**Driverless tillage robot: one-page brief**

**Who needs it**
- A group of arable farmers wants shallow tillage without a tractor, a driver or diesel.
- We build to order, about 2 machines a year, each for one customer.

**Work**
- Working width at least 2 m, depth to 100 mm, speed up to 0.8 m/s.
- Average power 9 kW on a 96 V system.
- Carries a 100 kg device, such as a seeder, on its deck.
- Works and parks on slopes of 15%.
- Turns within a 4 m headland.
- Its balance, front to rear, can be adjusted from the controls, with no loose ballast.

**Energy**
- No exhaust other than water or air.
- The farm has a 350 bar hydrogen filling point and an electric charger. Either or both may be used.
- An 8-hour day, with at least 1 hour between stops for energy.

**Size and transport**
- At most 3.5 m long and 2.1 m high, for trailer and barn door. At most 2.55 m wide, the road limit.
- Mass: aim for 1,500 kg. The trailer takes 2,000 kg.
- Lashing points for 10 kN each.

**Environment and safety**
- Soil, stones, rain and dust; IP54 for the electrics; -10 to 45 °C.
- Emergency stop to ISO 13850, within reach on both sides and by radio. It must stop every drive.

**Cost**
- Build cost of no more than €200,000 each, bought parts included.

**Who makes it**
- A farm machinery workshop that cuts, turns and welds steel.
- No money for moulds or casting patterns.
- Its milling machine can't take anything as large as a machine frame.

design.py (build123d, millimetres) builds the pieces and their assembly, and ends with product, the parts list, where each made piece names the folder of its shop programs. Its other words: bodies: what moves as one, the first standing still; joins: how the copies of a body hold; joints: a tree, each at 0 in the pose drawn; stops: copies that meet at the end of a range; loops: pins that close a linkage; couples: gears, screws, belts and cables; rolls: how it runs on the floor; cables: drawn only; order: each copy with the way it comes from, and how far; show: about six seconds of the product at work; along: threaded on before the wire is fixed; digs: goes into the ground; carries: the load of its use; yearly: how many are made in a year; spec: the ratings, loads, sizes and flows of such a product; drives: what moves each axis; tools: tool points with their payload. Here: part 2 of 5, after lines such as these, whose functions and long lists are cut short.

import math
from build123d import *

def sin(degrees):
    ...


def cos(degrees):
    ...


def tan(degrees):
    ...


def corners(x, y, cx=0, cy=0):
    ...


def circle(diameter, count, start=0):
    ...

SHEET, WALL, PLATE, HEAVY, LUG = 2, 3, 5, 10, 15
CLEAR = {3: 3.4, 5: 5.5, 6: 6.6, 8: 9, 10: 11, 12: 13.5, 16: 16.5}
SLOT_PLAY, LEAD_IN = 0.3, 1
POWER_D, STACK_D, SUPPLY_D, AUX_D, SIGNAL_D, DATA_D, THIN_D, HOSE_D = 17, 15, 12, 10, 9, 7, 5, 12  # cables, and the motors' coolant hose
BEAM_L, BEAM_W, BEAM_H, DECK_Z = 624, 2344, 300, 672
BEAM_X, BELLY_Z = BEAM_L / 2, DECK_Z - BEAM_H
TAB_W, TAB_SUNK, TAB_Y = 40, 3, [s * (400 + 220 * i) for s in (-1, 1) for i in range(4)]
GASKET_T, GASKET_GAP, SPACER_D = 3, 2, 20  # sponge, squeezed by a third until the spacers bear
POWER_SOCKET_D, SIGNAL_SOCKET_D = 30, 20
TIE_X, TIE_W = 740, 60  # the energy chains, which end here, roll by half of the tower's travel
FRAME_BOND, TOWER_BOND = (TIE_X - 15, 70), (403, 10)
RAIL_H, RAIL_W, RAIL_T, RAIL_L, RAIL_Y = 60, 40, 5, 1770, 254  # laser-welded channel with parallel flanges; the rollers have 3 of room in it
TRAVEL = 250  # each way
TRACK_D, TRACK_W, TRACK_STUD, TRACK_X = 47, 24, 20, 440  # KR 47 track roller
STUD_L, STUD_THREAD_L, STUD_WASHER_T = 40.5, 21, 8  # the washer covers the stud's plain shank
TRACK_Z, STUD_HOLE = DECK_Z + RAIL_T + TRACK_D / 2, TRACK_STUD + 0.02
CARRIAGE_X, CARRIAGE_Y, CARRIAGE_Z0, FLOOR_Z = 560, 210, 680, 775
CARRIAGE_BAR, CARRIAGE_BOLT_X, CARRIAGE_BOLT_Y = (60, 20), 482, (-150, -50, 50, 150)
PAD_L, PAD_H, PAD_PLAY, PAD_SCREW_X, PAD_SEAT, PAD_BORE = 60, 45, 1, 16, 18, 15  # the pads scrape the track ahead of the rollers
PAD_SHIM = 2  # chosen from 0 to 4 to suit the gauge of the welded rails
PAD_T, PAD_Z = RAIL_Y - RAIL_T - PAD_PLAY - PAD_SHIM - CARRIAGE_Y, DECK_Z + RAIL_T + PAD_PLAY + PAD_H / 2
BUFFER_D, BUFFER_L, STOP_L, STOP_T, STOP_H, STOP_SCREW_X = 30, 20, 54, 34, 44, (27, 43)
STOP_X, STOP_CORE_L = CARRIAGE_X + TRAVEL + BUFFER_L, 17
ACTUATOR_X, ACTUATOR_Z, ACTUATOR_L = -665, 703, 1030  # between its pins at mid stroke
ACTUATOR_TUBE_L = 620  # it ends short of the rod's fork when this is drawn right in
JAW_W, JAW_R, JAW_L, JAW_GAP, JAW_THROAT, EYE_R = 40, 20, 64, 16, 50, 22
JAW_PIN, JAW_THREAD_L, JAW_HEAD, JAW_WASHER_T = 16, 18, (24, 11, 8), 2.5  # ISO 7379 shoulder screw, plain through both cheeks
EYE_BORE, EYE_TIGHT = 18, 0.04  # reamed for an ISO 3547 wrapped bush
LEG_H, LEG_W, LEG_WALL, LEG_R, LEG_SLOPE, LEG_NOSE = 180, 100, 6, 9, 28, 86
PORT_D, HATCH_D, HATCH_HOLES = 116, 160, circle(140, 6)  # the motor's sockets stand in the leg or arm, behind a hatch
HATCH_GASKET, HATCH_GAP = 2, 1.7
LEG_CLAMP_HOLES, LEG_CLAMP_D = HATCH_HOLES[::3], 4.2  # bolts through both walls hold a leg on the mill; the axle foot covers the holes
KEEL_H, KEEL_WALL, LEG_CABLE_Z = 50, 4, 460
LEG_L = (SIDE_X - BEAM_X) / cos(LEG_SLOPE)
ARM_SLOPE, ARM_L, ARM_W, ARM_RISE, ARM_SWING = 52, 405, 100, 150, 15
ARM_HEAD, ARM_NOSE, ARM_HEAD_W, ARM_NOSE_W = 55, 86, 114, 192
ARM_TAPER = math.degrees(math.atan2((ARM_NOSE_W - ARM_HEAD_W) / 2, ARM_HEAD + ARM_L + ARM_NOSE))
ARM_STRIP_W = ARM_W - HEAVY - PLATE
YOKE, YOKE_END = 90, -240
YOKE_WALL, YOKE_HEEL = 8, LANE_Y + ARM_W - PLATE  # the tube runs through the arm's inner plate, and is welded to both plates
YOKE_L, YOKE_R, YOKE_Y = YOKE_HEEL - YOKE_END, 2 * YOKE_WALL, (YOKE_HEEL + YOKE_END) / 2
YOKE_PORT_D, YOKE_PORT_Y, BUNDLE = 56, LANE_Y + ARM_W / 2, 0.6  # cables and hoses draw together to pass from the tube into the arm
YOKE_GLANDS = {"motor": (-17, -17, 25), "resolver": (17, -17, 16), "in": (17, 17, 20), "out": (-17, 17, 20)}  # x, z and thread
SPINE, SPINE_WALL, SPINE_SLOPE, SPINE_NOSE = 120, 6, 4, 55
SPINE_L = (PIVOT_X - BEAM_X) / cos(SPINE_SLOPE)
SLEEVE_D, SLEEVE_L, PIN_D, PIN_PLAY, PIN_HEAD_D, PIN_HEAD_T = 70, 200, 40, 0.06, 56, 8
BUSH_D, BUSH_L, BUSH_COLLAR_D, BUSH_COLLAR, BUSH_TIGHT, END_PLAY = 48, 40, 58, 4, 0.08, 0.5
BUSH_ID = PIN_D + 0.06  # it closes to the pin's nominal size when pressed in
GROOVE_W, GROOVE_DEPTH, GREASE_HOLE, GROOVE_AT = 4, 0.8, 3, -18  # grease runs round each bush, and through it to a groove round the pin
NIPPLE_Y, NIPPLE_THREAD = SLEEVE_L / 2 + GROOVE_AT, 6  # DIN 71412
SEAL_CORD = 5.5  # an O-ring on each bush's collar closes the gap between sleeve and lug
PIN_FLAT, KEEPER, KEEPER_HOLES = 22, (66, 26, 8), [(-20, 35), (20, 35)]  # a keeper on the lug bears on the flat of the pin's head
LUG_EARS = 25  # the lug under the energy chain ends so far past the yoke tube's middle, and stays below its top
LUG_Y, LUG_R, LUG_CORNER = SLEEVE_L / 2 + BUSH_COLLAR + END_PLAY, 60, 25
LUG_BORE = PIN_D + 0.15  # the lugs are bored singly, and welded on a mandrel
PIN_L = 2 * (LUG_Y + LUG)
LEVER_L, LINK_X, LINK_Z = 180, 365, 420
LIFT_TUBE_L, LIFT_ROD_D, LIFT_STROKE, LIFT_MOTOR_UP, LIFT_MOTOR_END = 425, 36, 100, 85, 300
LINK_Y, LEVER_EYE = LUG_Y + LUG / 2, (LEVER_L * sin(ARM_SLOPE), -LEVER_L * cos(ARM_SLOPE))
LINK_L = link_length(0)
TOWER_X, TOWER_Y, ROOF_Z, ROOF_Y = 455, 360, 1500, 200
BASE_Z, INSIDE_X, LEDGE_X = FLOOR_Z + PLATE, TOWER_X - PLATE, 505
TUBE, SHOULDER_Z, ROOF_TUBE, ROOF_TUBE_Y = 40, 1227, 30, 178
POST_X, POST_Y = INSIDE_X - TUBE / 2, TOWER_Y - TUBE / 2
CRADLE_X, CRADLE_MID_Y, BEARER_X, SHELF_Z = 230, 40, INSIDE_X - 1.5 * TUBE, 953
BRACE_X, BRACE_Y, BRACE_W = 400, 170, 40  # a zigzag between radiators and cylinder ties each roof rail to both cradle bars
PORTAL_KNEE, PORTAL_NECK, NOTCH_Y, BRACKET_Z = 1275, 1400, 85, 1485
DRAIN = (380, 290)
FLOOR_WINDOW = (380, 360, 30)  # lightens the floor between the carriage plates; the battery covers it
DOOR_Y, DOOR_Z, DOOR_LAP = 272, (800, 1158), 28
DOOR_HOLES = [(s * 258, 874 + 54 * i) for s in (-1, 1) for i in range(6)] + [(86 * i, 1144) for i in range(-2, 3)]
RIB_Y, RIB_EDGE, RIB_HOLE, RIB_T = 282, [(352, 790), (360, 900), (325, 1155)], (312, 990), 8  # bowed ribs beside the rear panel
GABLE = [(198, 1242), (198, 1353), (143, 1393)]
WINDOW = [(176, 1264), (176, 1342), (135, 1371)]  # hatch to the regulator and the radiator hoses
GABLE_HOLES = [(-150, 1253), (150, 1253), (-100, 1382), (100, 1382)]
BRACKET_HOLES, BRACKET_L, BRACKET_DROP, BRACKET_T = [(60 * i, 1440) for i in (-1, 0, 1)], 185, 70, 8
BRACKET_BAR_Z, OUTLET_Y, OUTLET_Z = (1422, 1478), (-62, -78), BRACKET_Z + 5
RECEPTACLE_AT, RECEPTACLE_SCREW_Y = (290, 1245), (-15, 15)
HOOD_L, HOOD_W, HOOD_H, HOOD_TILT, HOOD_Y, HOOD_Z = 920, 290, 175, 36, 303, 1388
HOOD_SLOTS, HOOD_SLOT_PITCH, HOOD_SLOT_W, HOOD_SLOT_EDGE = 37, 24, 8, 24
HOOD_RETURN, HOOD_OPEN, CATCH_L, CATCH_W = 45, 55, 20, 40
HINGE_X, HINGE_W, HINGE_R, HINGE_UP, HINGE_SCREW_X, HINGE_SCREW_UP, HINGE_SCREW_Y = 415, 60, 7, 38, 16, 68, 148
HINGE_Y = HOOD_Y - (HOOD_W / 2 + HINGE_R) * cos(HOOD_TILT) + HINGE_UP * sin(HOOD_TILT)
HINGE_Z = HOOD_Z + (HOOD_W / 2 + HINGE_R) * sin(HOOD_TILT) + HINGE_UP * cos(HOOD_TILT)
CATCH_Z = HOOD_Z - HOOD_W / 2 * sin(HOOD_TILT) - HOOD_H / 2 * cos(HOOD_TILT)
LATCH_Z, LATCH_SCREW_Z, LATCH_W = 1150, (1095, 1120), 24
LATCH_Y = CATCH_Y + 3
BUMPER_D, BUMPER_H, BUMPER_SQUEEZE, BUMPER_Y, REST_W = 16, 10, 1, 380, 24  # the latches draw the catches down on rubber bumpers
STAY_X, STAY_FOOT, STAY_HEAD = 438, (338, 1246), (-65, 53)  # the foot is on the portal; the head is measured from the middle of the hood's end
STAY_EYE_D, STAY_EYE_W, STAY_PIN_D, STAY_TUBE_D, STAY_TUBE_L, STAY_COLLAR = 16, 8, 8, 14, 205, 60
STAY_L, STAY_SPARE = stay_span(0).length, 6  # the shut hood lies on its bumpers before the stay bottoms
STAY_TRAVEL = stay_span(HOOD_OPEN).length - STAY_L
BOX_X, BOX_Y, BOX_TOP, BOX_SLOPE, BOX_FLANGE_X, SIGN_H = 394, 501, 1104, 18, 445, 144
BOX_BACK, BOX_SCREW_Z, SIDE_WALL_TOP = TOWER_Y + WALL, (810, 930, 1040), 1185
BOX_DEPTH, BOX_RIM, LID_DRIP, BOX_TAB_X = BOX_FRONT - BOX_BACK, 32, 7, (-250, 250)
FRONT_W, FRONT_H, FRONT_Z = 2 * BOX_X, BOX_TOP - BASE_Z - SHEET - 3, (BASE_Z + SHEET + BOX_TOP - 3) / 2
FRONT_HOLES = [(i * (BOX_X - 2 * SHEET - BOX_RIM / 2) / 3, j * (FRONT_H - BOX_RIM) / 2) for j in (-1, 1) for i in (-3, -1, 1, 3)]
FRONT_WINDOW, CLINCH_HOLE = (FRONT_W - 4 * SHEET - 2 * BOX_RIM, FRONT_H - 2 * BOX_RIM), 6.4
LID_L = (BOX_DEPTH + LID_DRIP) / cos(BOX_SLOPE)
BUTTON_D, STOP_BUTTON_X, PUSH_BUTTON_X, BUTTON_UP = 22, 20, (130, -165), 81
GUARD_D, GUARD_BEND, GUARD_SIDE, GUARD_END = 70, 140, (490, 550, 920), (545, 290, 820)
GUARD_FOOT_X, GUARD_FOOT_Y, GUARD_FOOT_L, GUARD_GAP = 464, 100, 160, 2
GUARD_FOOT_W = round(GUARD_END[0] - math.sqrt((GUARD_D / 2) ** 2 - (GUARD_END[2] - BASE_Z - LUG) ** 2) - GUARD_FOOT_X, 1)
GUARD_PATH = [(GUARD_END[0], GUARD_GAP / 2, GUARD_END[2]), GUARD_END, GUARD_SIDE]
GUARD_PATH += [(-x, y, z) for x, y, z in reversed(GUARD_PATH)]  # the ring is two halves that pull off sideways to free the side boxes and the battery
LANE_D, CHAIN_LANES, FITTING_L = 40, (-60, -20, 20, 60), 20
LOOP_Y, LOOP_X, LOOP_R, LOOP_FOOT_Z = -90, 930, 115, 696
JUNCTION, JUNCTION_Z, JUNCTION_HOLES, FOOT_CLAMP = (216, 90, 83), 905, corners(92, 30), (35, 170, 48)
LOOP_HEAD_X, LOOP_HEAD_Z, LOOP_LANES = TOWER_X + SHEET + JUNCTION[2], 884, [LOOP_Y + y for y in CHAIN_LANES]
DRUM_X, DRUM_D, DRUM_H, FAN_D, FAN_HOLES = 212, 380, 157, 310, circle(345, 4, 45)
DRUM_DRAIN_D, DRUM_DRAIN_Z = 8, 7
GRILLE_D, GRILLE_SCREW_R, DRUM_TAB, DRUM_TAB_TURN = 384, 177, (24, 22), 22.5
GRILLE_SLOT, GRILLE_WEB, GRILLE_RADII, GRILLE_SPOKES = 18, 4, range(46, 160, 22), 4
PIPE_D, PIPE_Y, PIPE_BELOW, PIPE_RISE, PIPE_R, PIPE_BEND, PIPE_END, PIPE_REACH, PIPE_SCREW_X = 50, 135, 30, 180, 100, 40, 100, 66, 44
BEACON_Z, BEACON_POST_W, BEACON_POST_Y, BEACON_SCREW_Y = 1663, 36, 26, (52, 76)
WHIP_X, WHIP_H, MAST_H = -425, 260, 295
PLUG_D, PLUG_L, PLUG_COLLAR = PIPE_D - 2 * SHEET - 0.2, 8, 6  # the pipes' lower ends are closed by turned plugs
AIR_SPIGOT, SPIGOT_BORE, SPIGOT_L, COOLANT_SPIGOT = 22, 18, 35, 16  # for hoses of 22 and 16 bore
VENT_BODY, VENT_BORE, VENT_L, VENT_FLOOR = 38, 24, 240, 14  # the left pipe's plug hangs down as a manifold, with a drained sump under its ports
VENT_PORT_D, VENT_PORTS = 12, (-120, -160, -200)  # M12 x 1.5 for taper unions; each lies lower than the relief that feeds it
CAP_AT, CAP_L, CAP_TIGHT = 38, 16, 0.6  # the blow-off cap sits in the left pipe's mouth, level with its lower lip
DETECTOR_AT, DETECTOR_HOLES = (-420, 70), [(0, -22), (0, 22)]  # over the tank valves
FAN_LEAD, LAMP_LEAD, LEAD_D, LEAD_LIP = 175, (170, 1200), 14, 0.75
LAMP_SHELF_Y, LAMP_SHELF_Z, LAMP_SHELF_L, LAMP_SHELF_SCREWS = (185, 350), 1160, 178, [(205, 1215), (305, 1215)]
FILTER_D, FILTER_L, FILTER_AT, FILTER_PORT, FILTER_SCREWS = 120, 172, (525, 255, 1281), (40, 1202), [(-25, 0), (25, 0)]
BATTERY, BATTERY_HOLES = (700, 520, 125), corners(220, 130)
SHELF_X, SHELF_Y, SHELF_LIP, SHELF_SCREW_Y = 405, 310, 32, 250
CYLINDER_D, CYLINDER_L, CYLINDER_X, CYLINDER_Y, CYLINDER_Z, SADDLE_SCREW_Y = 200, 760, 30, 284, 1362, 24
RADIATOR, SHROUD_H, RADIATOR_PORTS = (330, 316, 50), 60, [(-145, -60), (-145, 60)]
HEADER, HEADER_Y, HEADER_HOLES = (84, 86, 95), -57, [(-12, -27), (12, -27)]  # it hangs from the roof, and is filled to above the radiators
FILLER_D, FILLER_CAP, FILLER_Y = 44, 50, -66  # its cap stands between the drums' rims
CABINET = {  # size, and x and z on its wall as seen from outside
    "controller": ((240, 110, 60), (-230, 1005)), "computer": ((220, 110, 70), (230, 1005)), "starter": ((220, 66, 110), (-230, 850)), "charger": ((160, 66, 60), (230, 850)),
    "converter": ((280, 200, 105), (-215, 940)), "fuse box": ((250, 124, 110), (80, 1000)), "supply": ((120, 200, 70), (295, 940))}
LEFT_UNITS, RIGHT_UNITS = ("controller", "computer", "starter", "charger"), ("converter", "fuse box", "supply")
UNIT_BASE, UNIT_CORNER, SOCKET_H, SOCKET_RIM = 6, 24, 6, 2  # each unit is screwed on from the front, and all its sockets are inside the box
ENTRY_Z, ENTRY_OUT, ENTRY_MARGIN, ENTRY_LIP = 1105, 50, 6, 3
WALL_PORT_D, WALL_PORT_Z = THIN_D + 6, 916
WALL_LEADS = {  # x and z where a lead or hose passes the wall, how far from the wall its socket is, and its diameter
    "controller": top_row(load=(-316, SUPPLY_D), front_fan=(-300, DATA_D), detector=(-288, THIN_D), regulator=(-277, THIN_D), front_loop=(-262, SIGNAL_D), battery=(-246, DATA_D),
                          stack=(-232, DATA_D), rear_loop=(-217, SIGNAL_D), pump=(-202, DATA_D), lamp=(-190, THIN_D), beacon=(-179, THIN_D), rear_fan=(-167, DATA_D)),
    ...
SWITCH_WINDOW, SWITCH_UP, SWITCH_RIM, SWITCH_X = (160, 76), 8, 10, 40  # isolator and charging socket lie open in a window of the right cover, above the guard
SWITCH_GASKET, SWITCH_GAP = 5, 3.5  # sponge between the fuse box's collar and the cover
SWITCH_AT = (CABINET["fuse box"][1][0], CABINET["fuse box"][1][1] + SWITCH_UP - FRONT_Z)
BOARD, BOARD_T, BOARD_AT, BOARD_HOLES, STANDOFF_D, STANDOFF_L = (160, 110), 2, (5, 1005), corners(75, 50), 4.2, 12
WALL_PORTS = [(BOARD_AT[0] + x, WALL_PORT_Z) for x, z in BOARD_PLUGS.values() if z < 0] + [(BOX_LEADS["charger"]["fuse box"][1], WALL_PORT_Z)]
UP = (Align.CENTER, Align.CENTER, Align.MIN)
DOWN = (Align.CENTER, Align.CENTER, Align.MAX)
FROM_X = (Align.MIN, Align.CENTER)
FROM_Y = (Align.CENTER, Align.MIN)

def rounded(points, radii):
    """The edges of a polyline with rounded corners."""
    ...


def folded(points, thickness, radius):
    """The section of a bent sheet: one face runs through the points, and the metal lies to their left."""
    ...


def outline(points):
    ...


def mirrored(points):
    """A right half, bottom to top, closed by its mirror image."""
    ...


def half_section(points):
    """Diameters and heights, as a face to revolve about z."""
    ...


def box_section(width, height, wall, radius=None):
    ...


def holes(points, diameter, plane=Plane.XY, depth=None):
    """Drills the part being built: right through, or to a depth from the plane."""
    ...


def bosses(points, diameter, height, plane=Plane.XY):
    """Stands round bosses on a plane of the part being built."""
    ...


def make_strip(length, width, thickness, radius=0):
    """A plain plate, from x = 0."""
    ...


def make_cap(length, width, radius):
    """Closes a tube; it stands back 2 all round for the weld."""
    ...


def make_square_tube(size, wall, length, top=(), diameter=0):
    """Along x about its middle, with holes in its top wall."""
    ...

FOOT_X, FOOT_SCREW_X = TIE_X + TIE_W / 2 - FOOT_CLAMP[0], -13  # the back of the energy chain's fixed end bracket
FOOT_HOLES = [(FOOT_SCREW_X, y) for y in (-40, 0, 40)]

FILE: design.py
def make_rail():
    with BuildPart() as rail:
        with BuildSketch(Plane.YZ):
            Rectangle(RAIL_H, RAIL_W, align=FROM_Y)
            with Locations((0, RAIL_T)):
                Rectangle(RAIL_H - 2 * RAIL_T, RAIL_W, align=FROM_Y, mode=Mode.SUBTRACT)
        extrude(amount=RAIL_L / 2, both=True)
        holes([(s * (STOP_X + x), 0) for s in (-1, 1) for x in STOP_SCREW_X], CLEAR[8])
    return rail.part


def make_rail_stop():
    """x runs away from the buffer, z across the rail."""
    with BuildPart() as stop:
        Box(STOP_L, STOP_H, STOP_T, align=(Align.MIN, Align.CENTER, Align.CENTER))
        holes([(x, 0) for x in STOP_SCREW_X], 8)
        holes([(0, 0)], 8, Plane.YZ, 13)
        holes([(0, 0)], 6.8, Plane.YZ, STOP_CORE_L)
    return stop.part


def make_buffer():
    with BuildPart() as buffer:
        Cylinder(BUFFER_D / 2, BUFFER_L, align=UP)
        fillet(buffer.edges().sort_by(Axis.Z)[-1], 3)
        Cylinder(4, 10, align=DOWN)
    return buffer.part


def make_leg(side):
    """The axle is at the origin, and its tube stands on side; the hatch is on the other."""
    with BuildPart() as leg:
        extrude(Plane.YZ.offset(LEG_NOSE) * box_section(LEG_W, LEG_H, LEG_WALL, LEG_R), -(LEG_NOSE + LEG_L + LEG_H))
        split(bisect_by=Plane((-LEG_L, 0, 0), z_dir=(cos(LEG_SLOPE), 0, sin(LEG_SLOPE))))
        holes([(0, 0)], PORT_D, Plane.XZ)
        holes(HATCH_HOLES, 5, Plane.XZ.offset(side * LEG_W / 2), LEG_WALL + 1)
        holes(LEG_CLAMP_HOLES, LEG_CLAMP_D, Plane.XZ.offset(-side * LEG_W / 2), LEG_WALL + 1)
    return leg.part


def make_leg_a():
    return make_leg(1)


def make_leg_b():
    return make_leg(-1)


def make_leg_hatch(thickness=WALL):
    with BuildPart() as hatch:
        Cylinder(HATCH_D / 2, thickness, align=UP)
        holes(HATCH_HOLES, CLEAR[5])
    return hatch.part


def make_leg_gasket():
    with BuildPart() as gasket:
        add(make_leg_hatch(HATCH_GASKET))
        Hole(PORT_D / 2)
    return gasket.part


def make_keel():
    """Ties a front and a rear leg together under the cross beam."""
    with BuildPart() as keel:
        extrude(Plane.YZ * box_section(LEG_W, KEEL_H, KEEL_WALL), BEAM_X, both=True)
    return keel.part


def make_leg_cap():
    return make_cap(LEG_W, LEG_H, LEG_R)


def make_spine():
    """The pivot is at the origin."""
    with BuildPart() as spine:
        extrude(Plane.YZ.offset(SPINE_NOSE) * box_section(SPINE, SPINE, SPINE_WALL), -(SPINE_NOSE + SPINE_L + SPINE))
        split(bisect_by=Plane((-SPINE_L, 0, 0), z_dir=(cos(SPINE_SLOPE), 0, -sin(SPINE_SLOPE))))
        holes([(0, 0)], SLEEVE_D + SLOT_PLAY, Plane.XZ)
    return spine.part


def make_spine_cap():
    return make_cap(SPINE, SPINE, 2 * SPINE_WALL)


def make_pivot_sleeve():
    with BuildPart() as sleeve:
        Cylinder(SLEEVE_D / 2, SLEEVE_L)
        Hole(BUSH_D / 2)
        chamfer(sleeve.edges().filter_by(GeomType.CIRCLE), 1)
        holes([(0, -NIPPLE_Y), (0, NIPPLE_Y)], NIPPLE_THREAD, Plane.XZ.offset(-SLEEVE_D / 2), SLEEVE_D / 2)
    return sleeve.part


BUSH_SKIN = [(BUSH_D + BUSH_TIGHT - 2, -BUSH_L), (BUSH_D + BUSH_TIGHT, 1 - BUSH_L), (BUSH_D + BUSH_TIGHT, 0), (BUSH_COLLAR_D, 0), (BUSH_COLLAR_D, BUSH_COLLAR)]
BUSH_BORE = [(BUSH_ID + 1, BUSH_COLLAR), (BUSH_ID, BUSH_COLLAR - 0.5), (BUSH_ID, 0.5 - BUSH_L), (BUSH_ID + 1, -BUSH_L)]


def make_pivot_bush():
    with BuildPart() as bush:
        revolve(half_section(BUSH_SKIN + BUSH_BORE))
        for low, high in ((BUSH_D - 2 * GROOVE_DEPTH, BUSH_COLLAR_D), (PIN_D - 2, BUSH_ID + 2 * GROOVE_DEPTH)):
            revolve(half_section([(d, GROOVE_AT + s * GROOVE_W / 2) for d, s in ((low, -1), (high, -1), (high, 1), (low, 1))]), mode=Mode.SUBTRACT)
        holes([(0, GROOVE_AT)], GREASE_HOLE, Plane.XZ)
    return bush.part


def make_grease_nipple():
    with BuildPart() as nipple:
        with BuildSketch():
            RegularPolygon(3.5, 6, major_radius=False)
        extrude(amount=3)
        revolve(half_section([(0, -5.5), (NIPPLE_THREAD, -5.5), (NIPPLE_THREAD, 3), (4.5, 5.5), (6.5, 7.5), (4, 10), (0, 10)]))
        Hole(1)
    return nipple.part


def make_pivot_seal():
    with BuildPart() as seal:
        Torus((BUSH_COLLAR_D + SEAL_CORD) / 2, SEAL_CORD / 2)
    return seal.part


PIN_SKIN = [(PIN_D - PIN_PLAY - 3, -PIN_L), (PIN_D - PIN_PLAY, 3 - PIN_L), (PIN_D - PIN_PLAY, 0), (PIN_HEAD_D, 0), (PIN_HEAD_D, PIN_HEAD_T - 1), (PIN_HEAD_D - 2, PIN_HEAD_T)]
PIN_THREAD_L, PIN_CORE_L = 24, 30


def make_pivot_pin():
    with BuildPart() as pin:
        revolve(half_section([(0, -PIN_L), *PIN_SKIN, (0, PIN_HEAD_T)]))
        holes([(0, 0)], 12, Plane.XY.offset(-PIN_L), PIN_THREAD_L)
        holes([(0, 0)], 10.2, Plane.XY.offset(-PIN_L), PIN_CORE_L)
        split(bisect_by=Plane.XZ.offset(-PIN_FLAT))
    return pin.part


def make_pin_keeper():
    """The pin's axis is z."""
    with BuildPart() as keeper:
        with BuildSketch():
            with Locations((0, PIN_FLAT)):
                RectangleRounded(*KEEPER[:2], 4, align=FROM_Y)
        extrude(amount=KEEPER[2])
        holes(KEEPER_HOLES, CLEAR[8])
    return keeper.part


def make_pin_cap():
    with BuildPart() as cap:
        Cylinder(PIN_HEAD_D / 2, PLATE, align=UP)
        Hole(CLEAR[12] / 2)
    return cap.part


def make_eye_lug(reach, root):
    """A lug for a forked end: the eye is at the origin, the root at x = -reach."""
    with BuildPart() as lug:
        with BuildSketch():
            Circle(EYE_R)
            add(outline([(-reach, -root / 2), (0, -EYE_R), (0, EYE_R), (-reach, root / 2)]))
        extrude(amount=LUG)
        Hole(EYE_BORE / 2)
    return lug.part


def make_eye_bush():
    outside, inside, half = EYE_BORE + EYE_TIGHT, JAW_PIN + 0.03, LUG / 2
    with BuildPart() as bush:
        revolve(half_section([(inside, -half), (outside - 0.6, -half), (outside, 0.6 - half), (outside, half - 0.6), (outside - 0.6, half), (inside, half)]))
    return bush.part


def make_link_lug():
    return make_eye_lug(LINK_X - BEAM_X, 70)


def make_rod_lug():
    return make_eye_lug(FLOOR_Z - CARRIAGE_BAR[1] - ACTUATOR_Z, 46)


def make_actuator_lug():
    edge, top = -TIE_X + TIE_W / 2 - ACTUATOR_X, DECK_Z - ACTUATOR_Z
    with BuildPart() as lug:
        with BuildSketch():
            Circle(EYE_R)
            add(outline([(0, -EYE_R), (0, EYE_R), (edge - 16, top + 16), (edge - 16, top), (edge, top), (edge, top - LUG), (edge + 16, top - LUG)]))
        extrude(amount=LUG)
        Hole(EYE_BORE / 2)
    return lug.part


# ---- Arms; x runs from the yoke to the axle

def arm_outline():
    return outline([(-ARM_HEAD, -ARM_HEAD_W / 2), (ARM_L + ARM_NOSE, -ARM_NOSE_W / 2), (ARM_L + ARM_NOSE, ARM_NOSE_W / 2), (-ARM_HEAD, ARM_HEAD_W / 2)])


def make_arm_inner_plate():
    with BuildPart() as plate:
        with BuildSketch():
            add(arm_outline())
            RectangleRounded(YOKE + SLOT_PLAY, YOKE + SLOT_PLAY, YOKE_R, mode=Mode.SUBTRACT)
        extrude(amount=HEAVY)
        holes([(ARM_L, 0)], PORT_D)
    return plate.part


def make_arm_outer_plate():
    with BuildPart() as plate:
        extrude(arm_outline(), PLATE)
        holes([(ARM_L, 0)], PORT_D)
        holes([(ARM_L + x, y) for x, y in HATCH_HOLES], 5)
    return plate.part


def make_arm_strip():
    return make_strip((ARM_HEAD + ARM_L + ARM_NOSE - 2 * PLATE) / cos(ARM_TAPER) - PLATE * tan(ARM_TAPER), ARM_STRIP_W, PLATE)


def make_arm_head():
    return make_strip(ARM_HEAD_W, ARM_STRIP_W, PLATE)


def make_arm_nose():
    return make_strip(ARM_NOSE_W, ARM_STRIP_W, PLATE)


def make_yoke_tube():
    return make_square_tube(YOKE, YOKE_WALL, YOKE_L, top=[YOKE_PORT_Y - YOKE_Y], diameter=YOKE_PORT_D)


def make_yoke_cap():
    with BuildPart() as cap:
        add(make_cap(YOKE, YOKE, YOKE_R))
        for x, z, thread in YOKE_GLANDS.values():
            holes([(x, z)], thread)
    return cap.part


def pivot_eye():
    """It goes right round the yoke tube, so that the lever's moment passes into all four of its walls."""
    with BuildSketch(mode=Mode.PRIVATE) as eye:
        Circle(LUG_R)
        Rectangle(2 * LUG_R, ARM_RISE, align=FROM_Y)
        with Locations((0, ARM_RISE)):
            RectangleRounded(2 * LUG_R, 2 * LUG_R, LUG_CORNER)
            RectangleRounded(YOKE + SLOT_PLAY, YOKE + SLOT_PLAY, YOKE_R, mode=Mode.SUBTRACT)
    return eye.sketch


def pin_hole():
    with Locations((0, 0, LUG)):
        CounterSinkHole(LUG_BORE / 2, LUG_BORE / 2 + LEAD_IN, counter_sink_angle=90)


def make_arm_lug():
    with BuildPart() as lug:
        extrude(pivot_eye(), LUG)
        split(bisect_by=Plane.XZ.offset(-ARM_RISE - LUG_EARS))
        pin_hole()
        holes(KEEPER_HOLES, 8)
    return lug.part


def make_arm_lever():
    hang = Rot(0, 0, ARM_SLOPE - 90)
    with BuildPart() as lever:
        with BuildSketch():
            add(pivot_eye())
            add(hang * outline([(0, -LUG_R), (LEVER_L, -EYE_R), (LEVER_L, EYE_R), (0, LUG_R)]))
            with Locations(hang * Pos(LEVER_L, 0)):
                Circle(EYE_R)
        extrude(amount=LUG)
        pin_hole()
        holes([LEVER_EYE], EYE_BORE)
        holes([(0, ARM_RISE / 2)], CLEAR[10])  # holds it on the mill
    return lever.part


def add_jaw(x, way):
    """A fork with its pin hole at x on the part being built; its shank runs along way."""
    with BuildSketch(Plane.XZ, mode=Mode.PRIVATE) as cheek:
        with Locations((x, 0)):
            Circle(JAW_R)
        with Locations((x + way * JAW_L / 2, 0)):
            Rectangle(JAW_L, 2 * JAW_R)
    extrude(cheek.sketch, JAW_W / 2, both=True)
    with Locations((x, 0, 0)):
        Box(2 * JAW_THROAT, JAW_GAP, 2 * JAW_R, mode=Mode.SUBTRACT)
    holes([(x, 0)], JAW_PIN + 0.05, Plane.XZ)


def make_lift_case():
    """Its motor lies on top, out of the soil."""
    gears = JAW_L + 60
    with BuildPart() as case:
        add_jaw(0, 1)
        with BuildSketch(Plane.YZ.offset(JAW_L)):
            with Locations((0, LIFT_MOTOR_UP / 2)):
                RectangleRounded(86, LIFT_MOTOR_UP + 86, 30)
        extrude(amount=gears - JAW_L)
        bosses([(0, 0)], 64, LIFT_TUBE_L - gears, Plane.YZ.offset(gears))
        bosses([(0, LIFT_MOTOR_UP)], 80, LIFT_MOTOR_END - gears, Plane.YZ.offset(gears))
        with Locations(Plane.YZ.offset(gears)):
            Cylinder(LIFT_ROD_D / 2 + 0.05, LIFT_TUBE_L, align=UP, mode=Mode.SUBTRACT)
    return case.part


def make_lift_rod():
    start = JAW_L + 60 + LIFT_STROKE / 2
    with BuildPart() as rod:
        add_jaw(LINK_L, -1)
        bosses([(0, 0)], LIFT_ROD_D, LINK_L - JAW_L - start, Plane.YZ.offset(start))
    return rod.part


# ---- Carriage and its actuator

PAD_X = CARRIAGE_X - PAD_L / 2


def make_carriage_plate():
    with BuildPart() as plate:
        with BuildSketch():
            add(outline(mirrored([(CARRIAGE_X, CARRIAGE_Z0 - TRACK_Z), (CARRIAGE_X, 30), (CARRIAGE_X - 45, FLOOR_Z - TRACK_Z)])))
            with GridLocations(260, 0, 3, 1), Locations((0, 26)):
                SlotOverall(180, 40, mode=Mode.SUBTRACT)
        extrude(amount=LUG)
        holes([(-TRACK_X, 0), (TRACK_X, 0)], STUD_HOLE)
        holes([(s * PAD_X + x, PAD_Z - TRACK_Z) for s in (-1, 1) for x in (-PAD_SCREW_X, PAD_SCREW_X)], 8)
    return plate.part


def make_carriage_bar(bolted=True):
    with BuildPart() as bar:
        Box(CARRIAGE_BAR[0], 2 * (CARRIAGE_Y - LUG), CARRIAGE_BAR[1], align=DOWN)
        if bolted:
            holes([(0, y) for y in CARRIAGE_BOLT_Y], CLEAR[12])
            Hole(6)
    return bar.part


def make_drag_bar():
    return make_carriage_bar(bolted=False)


def make_guide_pad():
    with BuildPart() as pad:
        Box(PAD_L, PAD_H, PAD_T, align=UP)
        with Locations((-PAD_SCREW_X, 0, PAD_T), (PAD_SCREW_X, 0, PAD_T)):
            CounterBoreHole(CLEAR[8] / 2, PAD_BORE / 2, PAD_T - PAD_SEAT)
    return pad.part


def make_pad_shim():
    with BuildPart() as shim:
        Box(PAD_L, PAD_H, PAD_SHIM, align=UP)
        holes([(-PAD_SCREW_X, 0), (PAD_SCREW_X, 0)], CLEAR[8])
    return shim.part


def make_track_stud():
    """z = 0 bears on the carriage plate."""
    with BuildPart() as stud:
        revolve(half_section([(0, -STUD_L), (TRACK_STUD, -STUD_L), (TRACK_STUD, 0), (37, 0), (37, 3), (28, 3), (28, TRACK_W - 1), (37, TRACK_W - 1), (37, TRACK_W + 2), (0, TRACK_W + 2)]))
        with BuildSketch(Plane.XY.offset(TRACK_W + 2)):
            RegularPolygon(5, 6, major_radius=False)
        extrude(amount=-6, mode=Mode.SUBTRACT)
    return stud.part


def make_track_roller():
    with BuildPart() as roller:
        revolve(half_section([(37.2, 1), (TRACK_D, 1), (TRACK_D, TRACK_W + 1), (37.2, TRACK_W + 1), (37.2, TRACK_W - 1.1), (28.06, TRACK_W - 1.1), (28.06, 3.1), (37.2, 3.1)]))
    return roller.part


def make_actuator_case():
    with BuildPart() as case:
        add_jaw(0, 1)
        with BuildSketch(Plane.YZ.offset(40)):
            with Locations((0, -43)):
                RectangleRounded(80, 140, 24)
        extrude(amount=50)
        bosses([(0, 0)], 54, ACTUATOR_TUBE_L, Plane.YZ.offset(90))
        bosses([(0, -72)], 76, 170, Plane.YZ.offset(90))
        with Locations(Plane.YZ.offset(90)):
            Cylinder(16.05, ACTUATOR_TUBE_L, align=UP, mode=Mode.SUBTRACT)
    return case.part


def make_actuator_rod():
    with BuildPart() as rod:
        add_jaw(ACTUATOR_L, -1)
        bosses([(0, 0)], 32, ACTUATOR_L - JAW_L - 95 - TRAVEL, Plane.YZ.offset(95 + TRAVEL))
    return rod.part


# ---- Tower frame

def make_tower_floor():
    """The side boxes stand on its edges."""
    with BuildPart() as floor:
        with BuildSketch():
            Rectangle(2 * TOWER_X + 14, 2 * (BOX_BACK + 2 * SHEET))
            RectangleRounded(2 * LEDGE_X, 2 * CARRIAGE_Y, 10)
            RectangleRounded(*FLOOR_WINDOW, mode=Mode.SUBTRACT)
        extrude(amount=PLATE)
        holes([(s * CARRIAGE_BOLT_X, y) for s in (-1, 1) for y in (0, *CARRIAGE_BOLT_Y)], CLEAR[12])
        holes(BATTERY_HOLES, CLEAR[8])
        holes([TOWER_BOND], 5)
        holes(corners(*DRAIN), 20)
    return floor.part


RECEPTACLE_HOLES = [(-RECEPTACLE_AT[0] - y, RECEPTACLE_AT[1]) for y in RECEPTACLE_SCREW_Y]


def make_portal(rear):
    """Drawn at the tower's own heights."""
    with BuildPart() as portal:
        with BuildSketch():
            add(outline(mirrored([(TOWER_Y, BASE_Z), (TOWER_Y, PORTAL_KNEE), (ROOF_Y, PORTAL_NECK), (ROOF_Y, ROOF_Z), (NOTCH_Y, ROOF_Z), (NOTCH_Y, BRACKET_Z)])))
            with Locations((0, sum(DOOR_Z) / 2)):
                RectangleRounded(2 * (DOOR_Y - DOOR_LAP), DOOR_Z[1] - DOOR_Z[0] - 2 * DOOR_LAP, 15, mode=Mode.SUBTRACT)
            add(outline(mirrored(WINDOW)), mode=Mode.SUBTRACT)
        extrude(amount=PLATE)
        holes(DOOR_HOLES + GABLE_HOLES, 5)
        holes(BRACKET_HOLES, CLEAR[8])
        holes([STAY_FOOT], CLEAR[5])
        if rear:
            holes(LAMP_SHELF_SCREWS, 5)
            holes([(FILTER_AT[1], FILTER_PORT[1])], FILTER_PORT[0] + 2)
            holes([LAMP_LEAD], LEAD_D)
        else:
            holes(RECEPTACLE_HOLES, CLEAR[5])
    return portal.part


def make_front_portal():
    return make_portal(rear=False)


def make_rear_portal():
    return make_portal(rear=True)


def make_portal_rib():
    with BuildPart() as rib:
        with BuildSketch():
            with BuildLine():
                ThreePointArc(*RIB_EDGE)
                Polyline(RIB_EDGE[-1], (RIB_Y, RIB_EDGE[-1][1]), (RIB_Y, RIB_EDGE[0][1]), RIB_EDGE[0])
            make_face()
        extrude(amount=RIB_T / 2, both=True)
        holes([RIB_HOLE], CLEAR[8])
    return rib.part


def make_bracket_bar():
    """Takes a roof bracket's screws, and leads its moment into the roof rails."""
    (low, high), rail = BRACKET_BAR_Z, ROOF_Z - PLATE - ROOF_TUBE
    inner, outer = ROOF_TUBE_Y - ROOF_TUBE / 2 - SLOT_PLAY, ROOF_TUBE_Y + ROOF_TUBE / 2
    with BuildPart() as bar:
        extrude(outline(mirrored([(outer, low), (outer, rail), (inner, rail), (inner, high)])), HEAVY)
        holes(BRACKET_HOLES, 8)
    return bar.part


def make_cable_comb():
    """Closes the notch over a roof bracket, and grips the two cables that leave there."""
    with BuildPart() as comb:
        with BuildSketch():
            Rectangle(2 * NOTCH_Y, ROOF_Z - BRACKET_Z, align=FROM_Y)
            with Locations(*[(y, 0) for y in OUTLET_Y]):
                SlotCenterToCenter(2 * (OUTLET_Z - BRACKET_Z), THIN_D, rotation=90, mode=Mode.SUBTRACT)
        extrude(amount=PLATE)
    return comb.part


POST_L = SHOULDER_Z - TUBE - BASE_Z
POST_Z = BASE_Z + POST_L / 2
POST_HOLES = [z - POST_Z for z in BOX_SCREW_Z + LATCH_SCREW_Z]
CRADLE_HOLES = [s * y for s in (-1, 1) for y in (CRADLE_MID_Y, CYLINDER_Y - SADDLE_SCREW_Y, CYLINDER_Y + SADDLE_SCREW_Y)]


def make_post():
    return make_square_tube(TUBE, PLATE, POST_L, top=POST_HOLES, diameter=5)


def make_sill():
    return make_square_tube(TUBE, WALL, 2 * (TOWER_Y - TUBE))


def make_shoulder_rail():
    return make_square_tube(TUBE, WALL, 2 * INSIDE_X)


def make_hood_rest():
    """Stands out from the shoulder rail along x; its top is z = 0."""
    with BuildPart() as rest:
        Box(BUMPER_Y - TOWER_Y + BUMPER_D / 2, REST_W, HEAVY, align=(Align.MIN, Align.CENTER, Align.MAX))
        holes([(BUMPER_Y - TOWER_Y, 0)], 5)
    return rest.part


def make_hood_bumper():
    with BuildPart() as bumper:
        Cylinder(BUMPER_D / 2, BUMPER_H, align=UP)
        fillet(bumper.edges().sort_by(Axis.Z)[-1], 2)
        Cylinder(2.5, 8, align=DOWN)
    return bumper.part


def make_cradle_bar():
    with BuildPart() as bar:
        Box(2 * (TOWER_Y - TUBE), TUBE, LUG, align=DOWN)
        holes([(y, 0) for y in CRADLE_HOLES], CLEAR[8])
    return bar.part


def make_shelf_bearer():
    return make_square_tube(TUBE, PLATE, 2 * TOWER_Y - 12, top=(-SHELF_SCREW_Y, SHELF_SCREW_Y), diameter=5)


def make_roof_rail():
    return make_square_tube(ROOF_TUBE, SHEET, 2 * INSIDE_X)


def make_roof_brace():
    """Drawn at the tower's own heights."""
    top, half = ROOF_Z - PLATE - ROOF_TUBE, BRACE_W / 2
    with BuildPart() as brace:
        with BuildSketch() as zigzag:
            for foot, head in ((-CRADLE_X, -BRACE_X), (-CRADLE_X, 0), (CRADLE_X, 0), (CRADLE_X, BRACE_X)):
                add(outline([(foot - half, SHOULDER_Z), (foot + half, SHOULDER_Z), (head + half, top), (head - half, top)]))
            fillet(zigzag.vertices().filter_by_position(Axis.Y, SHOULDER_Z + 1, top - 1), 15)
        extrude(amount=PLATE / 2, both=True)
    return brace.part


HINGE_ROOF_HOLES = [(i * HINGE_X + x, j * HINGE_SCREW_Y) for j in (1, -1) for i in (-1, 1) for x in (-HINGE_SCREW_X, HINGE_SCREW_X)]
PIPE_ROOF_HOLES = [(x, j * PIPE_Y) for j in (1, -1) for x in (-PIPE_SCREW_X, PIPE_SCREW_X)]
FAN_ROOF_HOLES = [(i * DRUM_X + x, y) for i in (1, -1) for x, y in FAN_HOLES]


def make_roof_plate():
    with BuildPart() as roof:
        Box(2 * INSIDE_X, 2 * ROOF_Y, PLATE, align=UP)
        holes([(-DRUM_X, 0), (DRUM_X, 0)], FAN_D)
        holes([(0, -PIPE_Y), (0, PIPE_Y)], PIPE_D + 2)
        holes([(0, 0)], 16)
        holes([(0, FILLER_Y)], FILLER_CAP + 2)
        holes([(s * (DRUM_X + FAN_LEAD), 0) for s in (-1, 1)], LEAD_D)
        holes(FAN_ROOF_HOLES, CLEAR[6])
        holes(HINGE_ROOF_HOLES + PIPE_ROOF_HOLES + [(0, y) for y in BEACON_SCREW_Y], 5)
        holes(HEADER_HOLES + [(DETECTOR_AT[0] + x, DETECTOR_AT[1] + y) for x, y in DETECTOR_HOLES], CLEAR[5])
        holes([(WHIP_X, 0)], CLEAR[12])
    return roof.part


# ---- Panels, side boxes and guard

def make_end_panel():
    with BuildPart() as panel:
        with BuildSketch():
            with Locations((0, sum(DOOR_Z) / 2)):
                RectangleRounded(2 * DOOR_Y, DOOR_Z[1] - DOOR_Z[0], 6)
            with Locations((LOOP_Y, LOOP_HEAD_Z)):
                SlotCenterToCenter(CHAIN_LANES[-1] - CHAIN_LANES[0], POWER_SOCKET_D + 4, mode=Mode.SUBTRACT)
        extrude(amount=SHEET)
        holes(DOOR_HOLES + [(LOOP_Y + y, JUNCTION_Z + z) for y, z in JUNCTION_HOLES], CLEAR[5])
    return panel.part


def make_gable_panel():
    with BuildPart() as panel:
        extrude(outline(mirrored(GABLE)), SHEET)
        holes(GABLE_HOLES, CLEAR[5])
    return panel.part

def unit_holes(name):
    length, height, _ = CABINET[name][0]
    return corners((length - UNIT_CORNER) / 2, (height - UNIT_CORNER) / 2)


def wall_holes(units):
    return [(CABINET[name][1][0] + x, CABINET[name][1][1] + z) for name in units for x, z in unit_holes(name)]


STANDOFF_HOLES = [(BOARD_AT[0] + x, BOARD_AT[1] + z) for x, z in BOARD_HOLES]


def entry_outline(name, grow=0):
    """The wall's cut-out round the leads of a unit."""
    leads = WALL_LEADS[name].values()
    (left, right), (low, high) = ((min(lead[i] - lead[3] / 2 for lead in leads), max(lead[i] + lead[3] / 2 for lead in leads)) for i in (0, 1))
    with BuildSketch(mode=Mode.PRIVATE) as entry:
        with Locations(((left + right) / 2, (low + high) / 2)):
            RectangleRounded(right - left + 2 * (ENTRY_MARGIN + grow), high - low + 2 * (ENTRY_MARGIN + grow), 4 + grow)
    return entry.sketch


def make_cable_entry(name):
    """Split, so that it closes round leads that have their plugs on; it is drawn at its place on the wall."""
    with BuildPart() as entry:
        extrude(entry_outline(name), WALL)
        for z in (-2, WALL):
            extrude(Plane.XY.offset(z) * entry_outline(name, ENTRY_LIP), 2)
        for x, z, _, d in WALL_LEADS[name].values():
            holes([(x, z)], d)
    return entry.part


def make_side_wall(units, standoffs=()):
    """Seen from outside, at the tower's own heights."""
    with BuildPart() as wall:
        with BuildSketch():
            with Locations((0, BASE_Z)):
                Rectangle(2 * BOX_FLANGE_X, SIDE_WALL_TOP - BASE_Z, align=FROM_Y)
            for name in units:
                if name in WALL_LEADS:
                    add(entry_outline(name), mode=Mode.SUBTRACT)
        extrude(amount=WALL)
        holes([(s * POST_X, z) for s in (-1, 1) for z in BOX_SCREW_Z + LATCH_SCREW_Z], CLEAR[5])
        holes(wall_holes(units), CLINCH_HOLE)
        if standoffs:
            holes(WALL_PORTS, WALL_PORT_D)
            holes(standoffs, STANDOFF_D)
    return wall.part


def make_left_wall():
    return make_side_wall(LEFT_UNITS, STANDOFF_HOLES)


def make_right_wall():
    return make_side_wall(RIGHT_UNITS)


def make_side_box():
    """Its flanges lie on y = 0 and its foot on z = 0."""
    low, bend, inner = BOX_TOP - BASE_Z, 2 * SHEET, BOX_X - SHEET
    high, front = low + (BOX_DEPTH - bend) * tan(BOX_SLOPE), Plane.XZ.offset(-BOX_DEPTH)
    top = [(bend, high), (BOX_DEPTH - bend, low + bend * tan(BOX_SLOPE)), (BOX_DEPTH - bend, low), (BOX_DEPTH, low), (BOX_DEPTH, high)]
    with BuildPart() as box:
        extrude(folded([(-BOX_FLANGE_X, 0), (-inner, 0), (-inner, BOX_DEPTH - SHEET), (inner, BOX_DEPTH - SHEET), (inner, 0), (BOX_FLANGE_X, 0)], SHEET, SHEET), high)
        extrude(Plane.YZ * outline(top), BOX_X, both=True, mode=Mode.SUBTRACT)
        with BuildSketch(front):
            with Locations((0, FRONT_Z - BASE_Z)):
                RectangleRounded(*FRONT_WINDOW, 4)
            with Locations(*[(x, 0) for x in BOX_TAB_X]):
                Rectangle(TAB_W + SLOT_PLAY, 2 * SHEET)
        extrude(amount=SHEET, mode=Mode.SUBTRACT)
        holes([(x, FRONT_Z - BASE_Z + z) for x, z in FRONT_HOLES], CLINCH_HOLE, front)
        holes([(s * POST_X, z - BASE_Z) for s in (-1, 1) for z in BOX_SCREW_Z + LATCH_SCREW_Z], CLEAR[5], Plane.XZ)
    return box.part


def make_box_floor():
    """Two tabs reach out through the box's front, and carry the cover while its screws are out."""
    with BuildPart() as floor:
        with BuildSketch():
            RectangleRounded(2 * (BOX_X - SHEET), BOX_DEPTH - SHEET, SHEET, align=FROM_Y)
            with Locations(*[(x, 0) for x in BOX_TAB_X]):
                Rectangle(TAB_W, BOX_DEPTH + 2 * LID_DRIP, align=FROM_Y)
        extrude(amount=SHEET)
    return floor.part


def make_box_lid():
    """y runs down the slope from the top edge."""
    with BuildPart() as lid:
        with BuildSketch():
            RectangleRounded(2 * BOX_X, LID_L, SHEET, align=FROM_Y)
        extrude(amount=SHEET)
        holes([(x, LID_L - BUTTON_UP) for x in (STOP_BUTTON_X, *PUSH_BUTTON_X)], BUTTON_D + 0.5)
    return lid.part


def make_box_gasket():
    with BuildPart() as gasket:
        with BuildSketch():
            Rectangle(FRONT_W - 4 * SHEET, FRONT_H)
            RectangleRounded(*FRONT_WINDOW, 4, mode=Mode.SUBTRACT)
        extrude(amount=GASKET_T)
        holes(FRONT_HOLES, SPACER_D + 0.5)
    return gasket.part


def make_box_cover():
    with BuildPart() as cover:
        with BuildSketch():
            RectangleRounded(FRONT_W, FRONT_H, 3)
        extrude(amount=SHEET)
        holes(FRONT_HOLES, CLEAR[5])
    return cover.part


def make_sign_board():
    with BuildPart() as sign:
        with BuildSketch():
            with Locations((0, (FRONT_H - SIGN_H) / 2)):
                RectangleRounded(FRONT_W, SIGN_H, 3)
        extrude(amount=SHEET)
        holes([(x, z) for x, z in FRONT_HOLES if z > 0], CLEAR[5])
    return sign.part


def with_switch_window(plate):
    with BuildPart() as opened:
        add(plate)
        with BuildSketch():
            with Locations(SWITCH_AT):
                RectangleRounded(*SWITCH_WINDOW, SWITCH_RIM)
        extrude(amount=SHEET, mode=Mode.SUBTRACT)
    return opened.part


def make_switch_cover():
    return with_switch_window(make_box_cover())


def make_switch_sign():
    return with_switch_window(make_sign_board())


def switch_collar():
    return box_section(SWITCH_WINDOW[0] + 2 * SWITCH_RIM, SWITCH_WINDOW[1] + 2 * SWITCH_RIM, SWITCH_RIM)


def make_switch_gasket():
    with BuildPart() as gasket:
        extrude(switch_collar(), SWITCH_GASKET)
    return gasket.part


def make_stop_button():
    with BuildPart() as button:
        revolve(half_section([(0, -45), (BUTTON_D - 3, -45), (BUTTON_D - 3, -14), (BUTTON_D, -14), (BUTTON_D, 0), (32, 0), (32, 12), (22, 14), (22, 26), (48, 28), (48, 36), (34, 44), (0, 46)]))
    return button.part


def make_push_button():
    with BuildPart() as button:
        revolve(half_section([(0, -40), (BUTTON_D - 3, -40), (BUTTON_D - 3, -14), (BUTTON_D, -14), (BUTTON_D, 0), (28, 0), (28, 10), (20, 12), (18, 22), (0, 23)]))
    return button.part


def make_key_switch():
    with BuildPart() as switch:
        add(make_push_button())
        with Locations((0, 0, 23)):
            Box(10, 2, 24, mode=Mode.SUBTRACT)
    return switch.part


def make_guard_tube():
    with BuildPart() as guard:
        path = Wire(rounded(GUARD_PATH, [GUARD_BEND] * 4))
        with BuildSketch(Plane(GUARD_PATH[0], z_dir=(0, 1, 0))):
            Circle(GUARD_D / 2)
            Circle(GUARD_D / 2 - WALL, mode=Mode.SUBTRACT)
        sweep(path=path)
    return guard.part


def make_guard_foot():
    with BuildPart() as foot:
        add(make_strip(GUARD_FOOT_W, GUARD_FOOT_L, LUG, 4))
        holes([(CARRIAGE_BOLT_X - GUARD_FOOT_X, y - GUARD_FOOT_Y) for y in CARRIAGE_BOLT_Y if y > 0], 12)
    return foot.part


def make_junction_box():
    """Its back is z = 0; the sockets reach through the panel, and the energy chain's moving end bracket is in front."""
    width, height, depth = JUNCTION
    with BuildPart() as box:
        with BuildSketch():
            RectangleRounded(width, height, 8)
        extrude(amount=depth)
        with Locations((0, height / 2, depth)):
            Box(width, 40, 40, rotation=(45, 0, 0), mode=Mode.SUBTRACT)
        bosses([(y, LOOP_HEAD_Z - JUNCTION_Z) for y in CHAIN_LANES], POWER_SOCKET_D, 14, Plane.XY.offset(-14))
        with BuildSketch(Plane.XY.offset(depth)):
            with Locations((0, LOOP_HEAD_Z - JUNCTION_Z)):
                RectangleRounded(*FOOT_CLAMP[1:], 6)
        extrude(amount=FITTING_L)
        holes(JUNCTION_HOLES, 5, depth=12)
    return box.part


def make_foot_clamp():
    """The energy chain's fixed end bracket; the cables and hoses run on unbroken from its back, x = 0."""
    length, width, height = FOOT_CLAMP
    with BuildPart() as clamp:
        Box(length, width, height, align=(Align.MIN, Align.CENTER, Align.MIN))
        Box(10 - FOOT_SCREW_X, width - 60, 4, align=(Align.MAX, Align.CENTER, Align.MIN))
        with BuildSketch(Plane.YZ):
            with Locations((0, LOOP_FOOT_Z - DECK_Z)):
                RectangleRounded(len(CHAIN_LANES) * LANE_D + 0.4, LANE_D + 0.4, 4)
        extrude(amount=length, mode=Mode.SUBTRACT)
        holes(FOOT_HOLES, CLEAR[6])
    return clamp.part


# ---- Hoods; y runs outward down the top face

def make_hood():
    y, z, half = HOOD_W / 2, HOOD_H / 2, HOOD_L / 2 - SHEET
    shell = [(y, 6 - z), (y, z), (-y, z), (-y, z - HOOD_RETURN)]
    catch = [(y + CATCH_L * cos(HOOD_TILT), CATCH_L * sin(HOOD_TILT) - z), (y, -z), (y, 20 - z)]
    with BuildPart() as hood:
        extrude(Plane.YZ * folded(shell, SHEET, SHEET), half, both=True)
        for x in (-POST_X, POST_X):
            extrude(Plane.YZ.offset(x) * folded(catch, SHEET, SHEET), CATCH_W / 2, both=True)
        with Locations((0, HOOD_SLOT_EDGE, HOOD_SLOT_EDGE)), GridLocations(HOOD_SLOT_PITCH, 0, HOOD_SLOTS, 1):
            Box(HOOD_SLOT_W, HOOD_W, HOOD_H, mode=Mode.SUBTRACT)
        holes([(s * HINGE_X + x, HINGE_SCREW_UP) for s in (-1, 1) for x in (-HINGE_SCREW_X, HINGE_SCREW_X)], CLEAR[5], Plane.XZ.offset(y), 2 * SHEET)
    return hood.part


def make_hood_end():
    with BuildPart() as end:
        with BuildSketch():
            RectangleRounded(HOOD_W, HOOD_H, 2 * SHEET)
        extrude(amount=SHEET)
    return end.part


def make_hood_stay_end():
    with BuildPart() as end:
        add(make_hood_end())
        holes([STAY_HEAD], CLEAR[5])
    return end.part


def add_stay_eye(x):
    bosses([(x, 0)], STAY_EYE_D, STAY_EYE_W, Plane.XY.offset(-STAY_EYE_W / 2))
    holes([(x, 0)], STAY_PIN_D + 0.1)


def make_stay_tube():
    with BuildPart() as tube:
        bosses([(0, 0)], 7, 10, Plane.YZ.offset(5))
        bosses([(0, 0)], STAY_TUBE_D, STAY_TUBE_L - 12, Plane.YZ.offset(12))
        add_stay_eye(0)
        with Locations(Plane.YZ.offset(STAY_COLLAR - STAY_SPARE)):
            Cylinder(5.6, STAY_SPARE + STAY_TRAVEL + 10, align=UP, mode=Mode.SUBTRACT)
            Cylinder(3.55, STAY_TUBE_L, align=UP, mode=Mode.SUBTRACT)
    return tube.part


def make_stay_rod():
    with BuildPart() as rod:
        bosses([(0, 0)], 7, STAY_L - STAY_COLLAR - 5, Plane.YZ.offset(STAY_COLLAR))
        bosses([(0, 0)], 11, 10, Plane.YZ.offset(STAY_COLLAR))
        add_stay_eye(STAY_L)
    return rod.part


def make_stay_pin(wall):
    """Stands on the wall at that x, and reaches in to the stay's eye."""
    near, far = wall - STAY_X - STAY_EYE_W / 2 - 0.1, wall - STAY_X + STAY_EYE_W / 2 + 0.1
    with BuildPart() as pin:
        revolve(half_section([(5, 0), (STAY_EYE_D, 0), (STAY_EYE_D, near), (STAY_PIN_D, near), (STAY_PIN_D, far), (12, far), (12, far + 2), (0, far + 2), (0, 7), (5, 7)]))
    return pin.part


def make_hinge_foot():
    """The hinge's axis is x; y points away from the roof."""
    base, lean = ROOF_Z - HINGE_Z, 90 - HOOD_TILT + HOOD_OPEN
    with BuildPart() as foot:
        with Locations((0, -HINGE_R - 1, base)):
            Box(HINGE_W, HINGE_Y - HINGE_SCREW_Y + 2, 3, align=(Align.CENTER, Align.MAX, Align.MIN))
        with BuildSketch(Plane.YZ):
            Circle(HINGE_R - 0.3)
            add(outline([(0, 0), (22 * cos(lean), 22 * sin(lean)), (-22, base + 1), (-2, base + 1)]))
        extrude(amount=HINGE_W / 6, both=True)
        bosses([(0, 0)], 6, HINGE_W, Plane.YZ.offset(-HINGE_W / 2))
        holes([(x, HINGE_SCREW_Y - HINGE_Y) for x in (-HINGE_SCREW_X, HINGE_SCREW_X)], CLEAR[5])
    return foot.part


def make_hinge_leaf():
    """In the hood's own directions."""
    with BuildPart() as leaf:
        with BuildSketch(Plane.YZ):
            Circle(HINGE_R)
            Rectangle(HINGE_R, 42, align=(Align.MIN, Align.MIN))
            Circle(3.03, mode=Mode.SUBTRACT)
        extrude(amount=HINGE_W / 2, both=True)
        Box(HINGE_W / 3 + 0.2, 2 * HINGE_R + 2, 2 * HINGE_R + 2, mode=Mode.SUBTRACT)
        holes([(x, HINGE_SCREW_UP - HINGE_UP) for x in (-HINGE_SCREW_X, HINGE_SCREW_X)], 5, Plane.XZ)
    return leaf.part


def make_latch_base():
    """The hook's pivot is the x axis."""
    back = BOX_BACK + SHEET - LATCH_Y
    with BuildPart() as base:
        extrude(Plane.YZ * outline([(back, -68), (back + 2, -68), (back + 2, -18), (12, -10), (12, -2.5), (6, -2.5), (6, 6), (-8, 6), (back, -8)]), LATCH_W / 2, both=True)
        with Locations((0, 0, -2.5)):
            Box(12.2, 40, 20, align=UP, mode=Mode.SUBTRACT)
        bosses([(0, 0)], 3, LATCH_W, Plane.YZ.offset(-LATCH_W / 2))
        holes([(0, z - LATCH_Z) for z in LATCH_SCREW_Z], CLEAR[5], Plane.XZ)
    return base.part


def make_latch_hook():
    reach = CATCH_Z - LATCH_Z
    with BuildPart() as hook:
        with BuildSketch(Plane.YZ):
            Circle(2.45)
            add(outline([(-2.45, 0), (2.45, 0), (2.45, 14), (8, 24), (8, 50), (2.45, 60), (2.45, reach + 4), (-10, reach + 4), (-10, reach), (-2.8, reach), (-2.45, 14)]))
            Circle(1.53, mode=Mode.SUBTRACT)
        extrude(amount=LATCH_W / 2 + 2, both=True)
        with Locations((LATCH_W / 2 + 6, 0, 0), (-LATCH_W / 2 - 6, 0, 0)):
            Box(LATCH_W, 20, 28, mode=Mode.SUBTRACT)
        with Locations((0, 0, 26)):
            Box(LATCH_W - 6, 20, reach - 34, align=UP, mode=Mode.SUBTRACT)
    return hook.part


# ---- Roof

def make_drum():
    with BuildPart() as drum:
        Cylinder(DRUM_D / 2, DRUM_H, align=UP)
        Hole(DRUM_D / 2 - SHEET)
        holes([(0, DRUM_DRAIN_Z)], DRUM_DRAIN_D, Plane.XZ)
    return drum.part


def make_drum_flange():
    with BuildPart() as flange:
        Cylinder(DRUM_D / 2 - SHEET - 0.2, WALL, align=UP)
        Hole(FAN_D / 2)
        holes(FAN_HOLES, CLEAR[6])
        holes([(FAN_LEAD, 0)], LEAD_D)
    return flange.part


def make_drum_tab():
    """The drum's axis is z, and the tab's top z = 0."""
    with BuildPart() as tab:
        with BuildSketch():
            with Locations((DRUM_D / 2 - SHEET, 0)):
                Rectangle(*DRUM_TAB, align=(Align.MAX, Align.CENTER))
            Circle(DRUM_D / 2 - SHEET, mode=Mode.INTERSECT)
        extrude(amount=-PLATE)
        holes([(GRILLE_SCREW_R, 0)], 5)
    return tab.part


GRILLE_HOLES = circle(2 * GRILLE_SCREW_R, GRILLE_SPOKES)


def make_drum_grille():
    """Keeps thrown clods off the fan."""
    with BuildPart() as grille:
        with BuildSketch():
            Circle(GRILLE_D / 2)
            for radius in GRILLE_RADII:
                web = math.degrees((GRILLE_SLOT + 2 * GRILLE_WEB) / radius)
                arc = Edge.make_circle(radius, start_angle=web / 2, end_angle=360 / GRILLE_SPOKES - web / 2)
                with PolarLocations(0, GRILLE_SPOKES):
                    SlotArc(arc, GRILLE_SLOT, mode=Mode.SUBTRACT)
        extrude(amount=SHEET)
        holes(GRILLE_HOLES, CLEAR[5])
    return grille.part


def make_fan_frame():
    with BuildPart() as frame:
        Cylinder(FAN_D / 2 + 4, 70, align=UP)
        with PolarLocations(FAN_D / 2, 4, 45):
            Box(27, 24, 8, align=(Align.MIN, Align.CENTER, Align.MIN))
        with Locations((FAN_LEAD - 5, 0, 40)):
            Box(24, 30, 24, align=UP)
        Hole(FAN_D / 2)
        with BuildSketch(Plane.XY.offset(64)):
            for radius in range(145, 60, -14):
                Circle(radius + 1.5)
                Circle(radius - 1.5, mode=Mode.SUBTRACT)
            with PolarLocations(0, 6):
                Rectangle(FAN_D / 2 + 2, 6, align=FROM_X)
        extrude(amount=6)
        bosses([(0, 0)], 110, 45, Plane.XY.offset(55))
        holes([(0, 0)], 12.06, Plane.XY.offset(55), 30)
        holes(FAN_HOLES, CLEAR[6])
    return frame.part


def make_fan_impeller():
    with BuildPart() as impeller:
        bosses([(0, 0)], 104, 42, Plane.XY.offset(12.8))
        bosses([(0, 0)], 12, 30, Plane.XY.offset(54))
        with Locations((0, 0, 33)), PolarLocations(96, 7):
            Box(102, 62, 3, rotation=(30, 0, 0))
    return impeller.part


def make_radiator():
    """Hangs from z = 0 by its shroud."""
    length, width, height = RADIATOR
    with BuildPart() as radiator:
        Box(length, width, SHROUD_H + height, align=DOWN)
        Cylinder(FAN_D / 2, SHROUD_H, align=DOWN, mode=Mode.SUBTRACT)
        with Locations((0, 0, -SHROUD_H - height)), GridLocations(0, 24, 1, 11):
            Box(length - 70, 16, 6, mode=Mode.SUBTRACT)
        bosses(RADIATOR_PORTS, COOLANT_SPIGOT, 20, Plane.XY.offset(-20 - SHROUD_H - height))
        holes(FAN_HOLES, 6, depth=18)
    return radiator.part


PIPE_CORNER = PIPE_RISE + PIPE_R * tan(PIPE_BEND / 2)


def make_exhaust_pipe():
    run = PIPE_R * tan(PIPE_BEND / 2) + PIPE_END
    with BuildPart() as pipe:
        path = Wire(rounded([(0, 0, -PIPE_BELOW), (0, 0, PIPE_CORNER), (0, run * sin(PIPE_BEND), PIPE_CORNER + run * cos(PIPE_BEND))], [PIPE_R]))
        with BuildSketch(Plane.XY.offset(-PIPE_BELOW)):
            Circle(PIPE_D / 2)
            Circle(PIPE_D / 2 - SHEET, mode=Mode.SUBTRACT)
        sweep(path=path)
        split(bisect_by=Plane.XZ.offset(-PIPE_REACH))
    return pipe.part


PLUG_SKIN = [(PIPE_D, -PLUG_COLLAR), (PIPE_D, 0), (PLUG_D, 0), (PLUG_D, PLUG_L - LEAD_IN), (PLUG_D - 2 * LEAD_IN, PLUG_L)]
SPIGOT_SKIN = [(AIR_SPIGOT - 2 * LEAD_IN, -PLUG_COLLAR - SPIGOT_L), (AIR_SPIGOT, LEAD_IN - PLUG_COLLAR - SPIGOT_L), (AIR_SPIGOT, -PLUG_COLLAR)]


def make_exhaust_spigot():
    with BuildPart() as spigot:
        revolve(half_section([(SPIGOT_BORE, SPIGOT_SKIN[0][1]), *SPIGOT_SKIN, *PLUG_SKIN, (SPIGOT_BORE, PLUG_L)]))
    return spigot.part


VENT_SKIN = [(VENT_BODY - 2 * LEAD_IN, -VENT_L), (VENT_BODY, LEAD_IN - VENT_L), (VENT_BODY, -2 * PLUG_COLLAR)]


def make_vent_plug():
    """The relief ports look along x; the port in its floor takes the weep hose."""
    cone = (VENT_BORE - VENT_PORT_D) / 2 * tan(20)
    with BuildPart() as plug:
        revolve(half_section([(VENT_PORT_D, -VENT_L), *VENT_SKIN, *PLUG_SKIN, (VENT_BORE, PLUG_L), (VENT_BORE, VENT_FLOOR - VENT_L), (VENT_PORT_D, VENT_FLOOR - VENT_L - cone)]))
        holes([(0, z) for z in VENT_PORTS], VENT_PORT_D, Plane.YZ.offset(VENT_BODY / 2), VENT_BODY / 2 - 1)
    return plug.part


def make_vent_cap():
    """Its top is z = 0; a tab pulls it out."""
    outside = PIPE_D - 2 * SHEET + CAP_TIGHT
    with BuildPart() as cap:
        revolve(half_section([(0, 0), (outside, 0), (outside, 3 - CAP_L), (outside - 2, -CAP_L), (outside - 5, -CAP_L), (outside - 5, -2), (0, -2)]))
        Box(3, 12, 8, align=UP)
    return cap.part
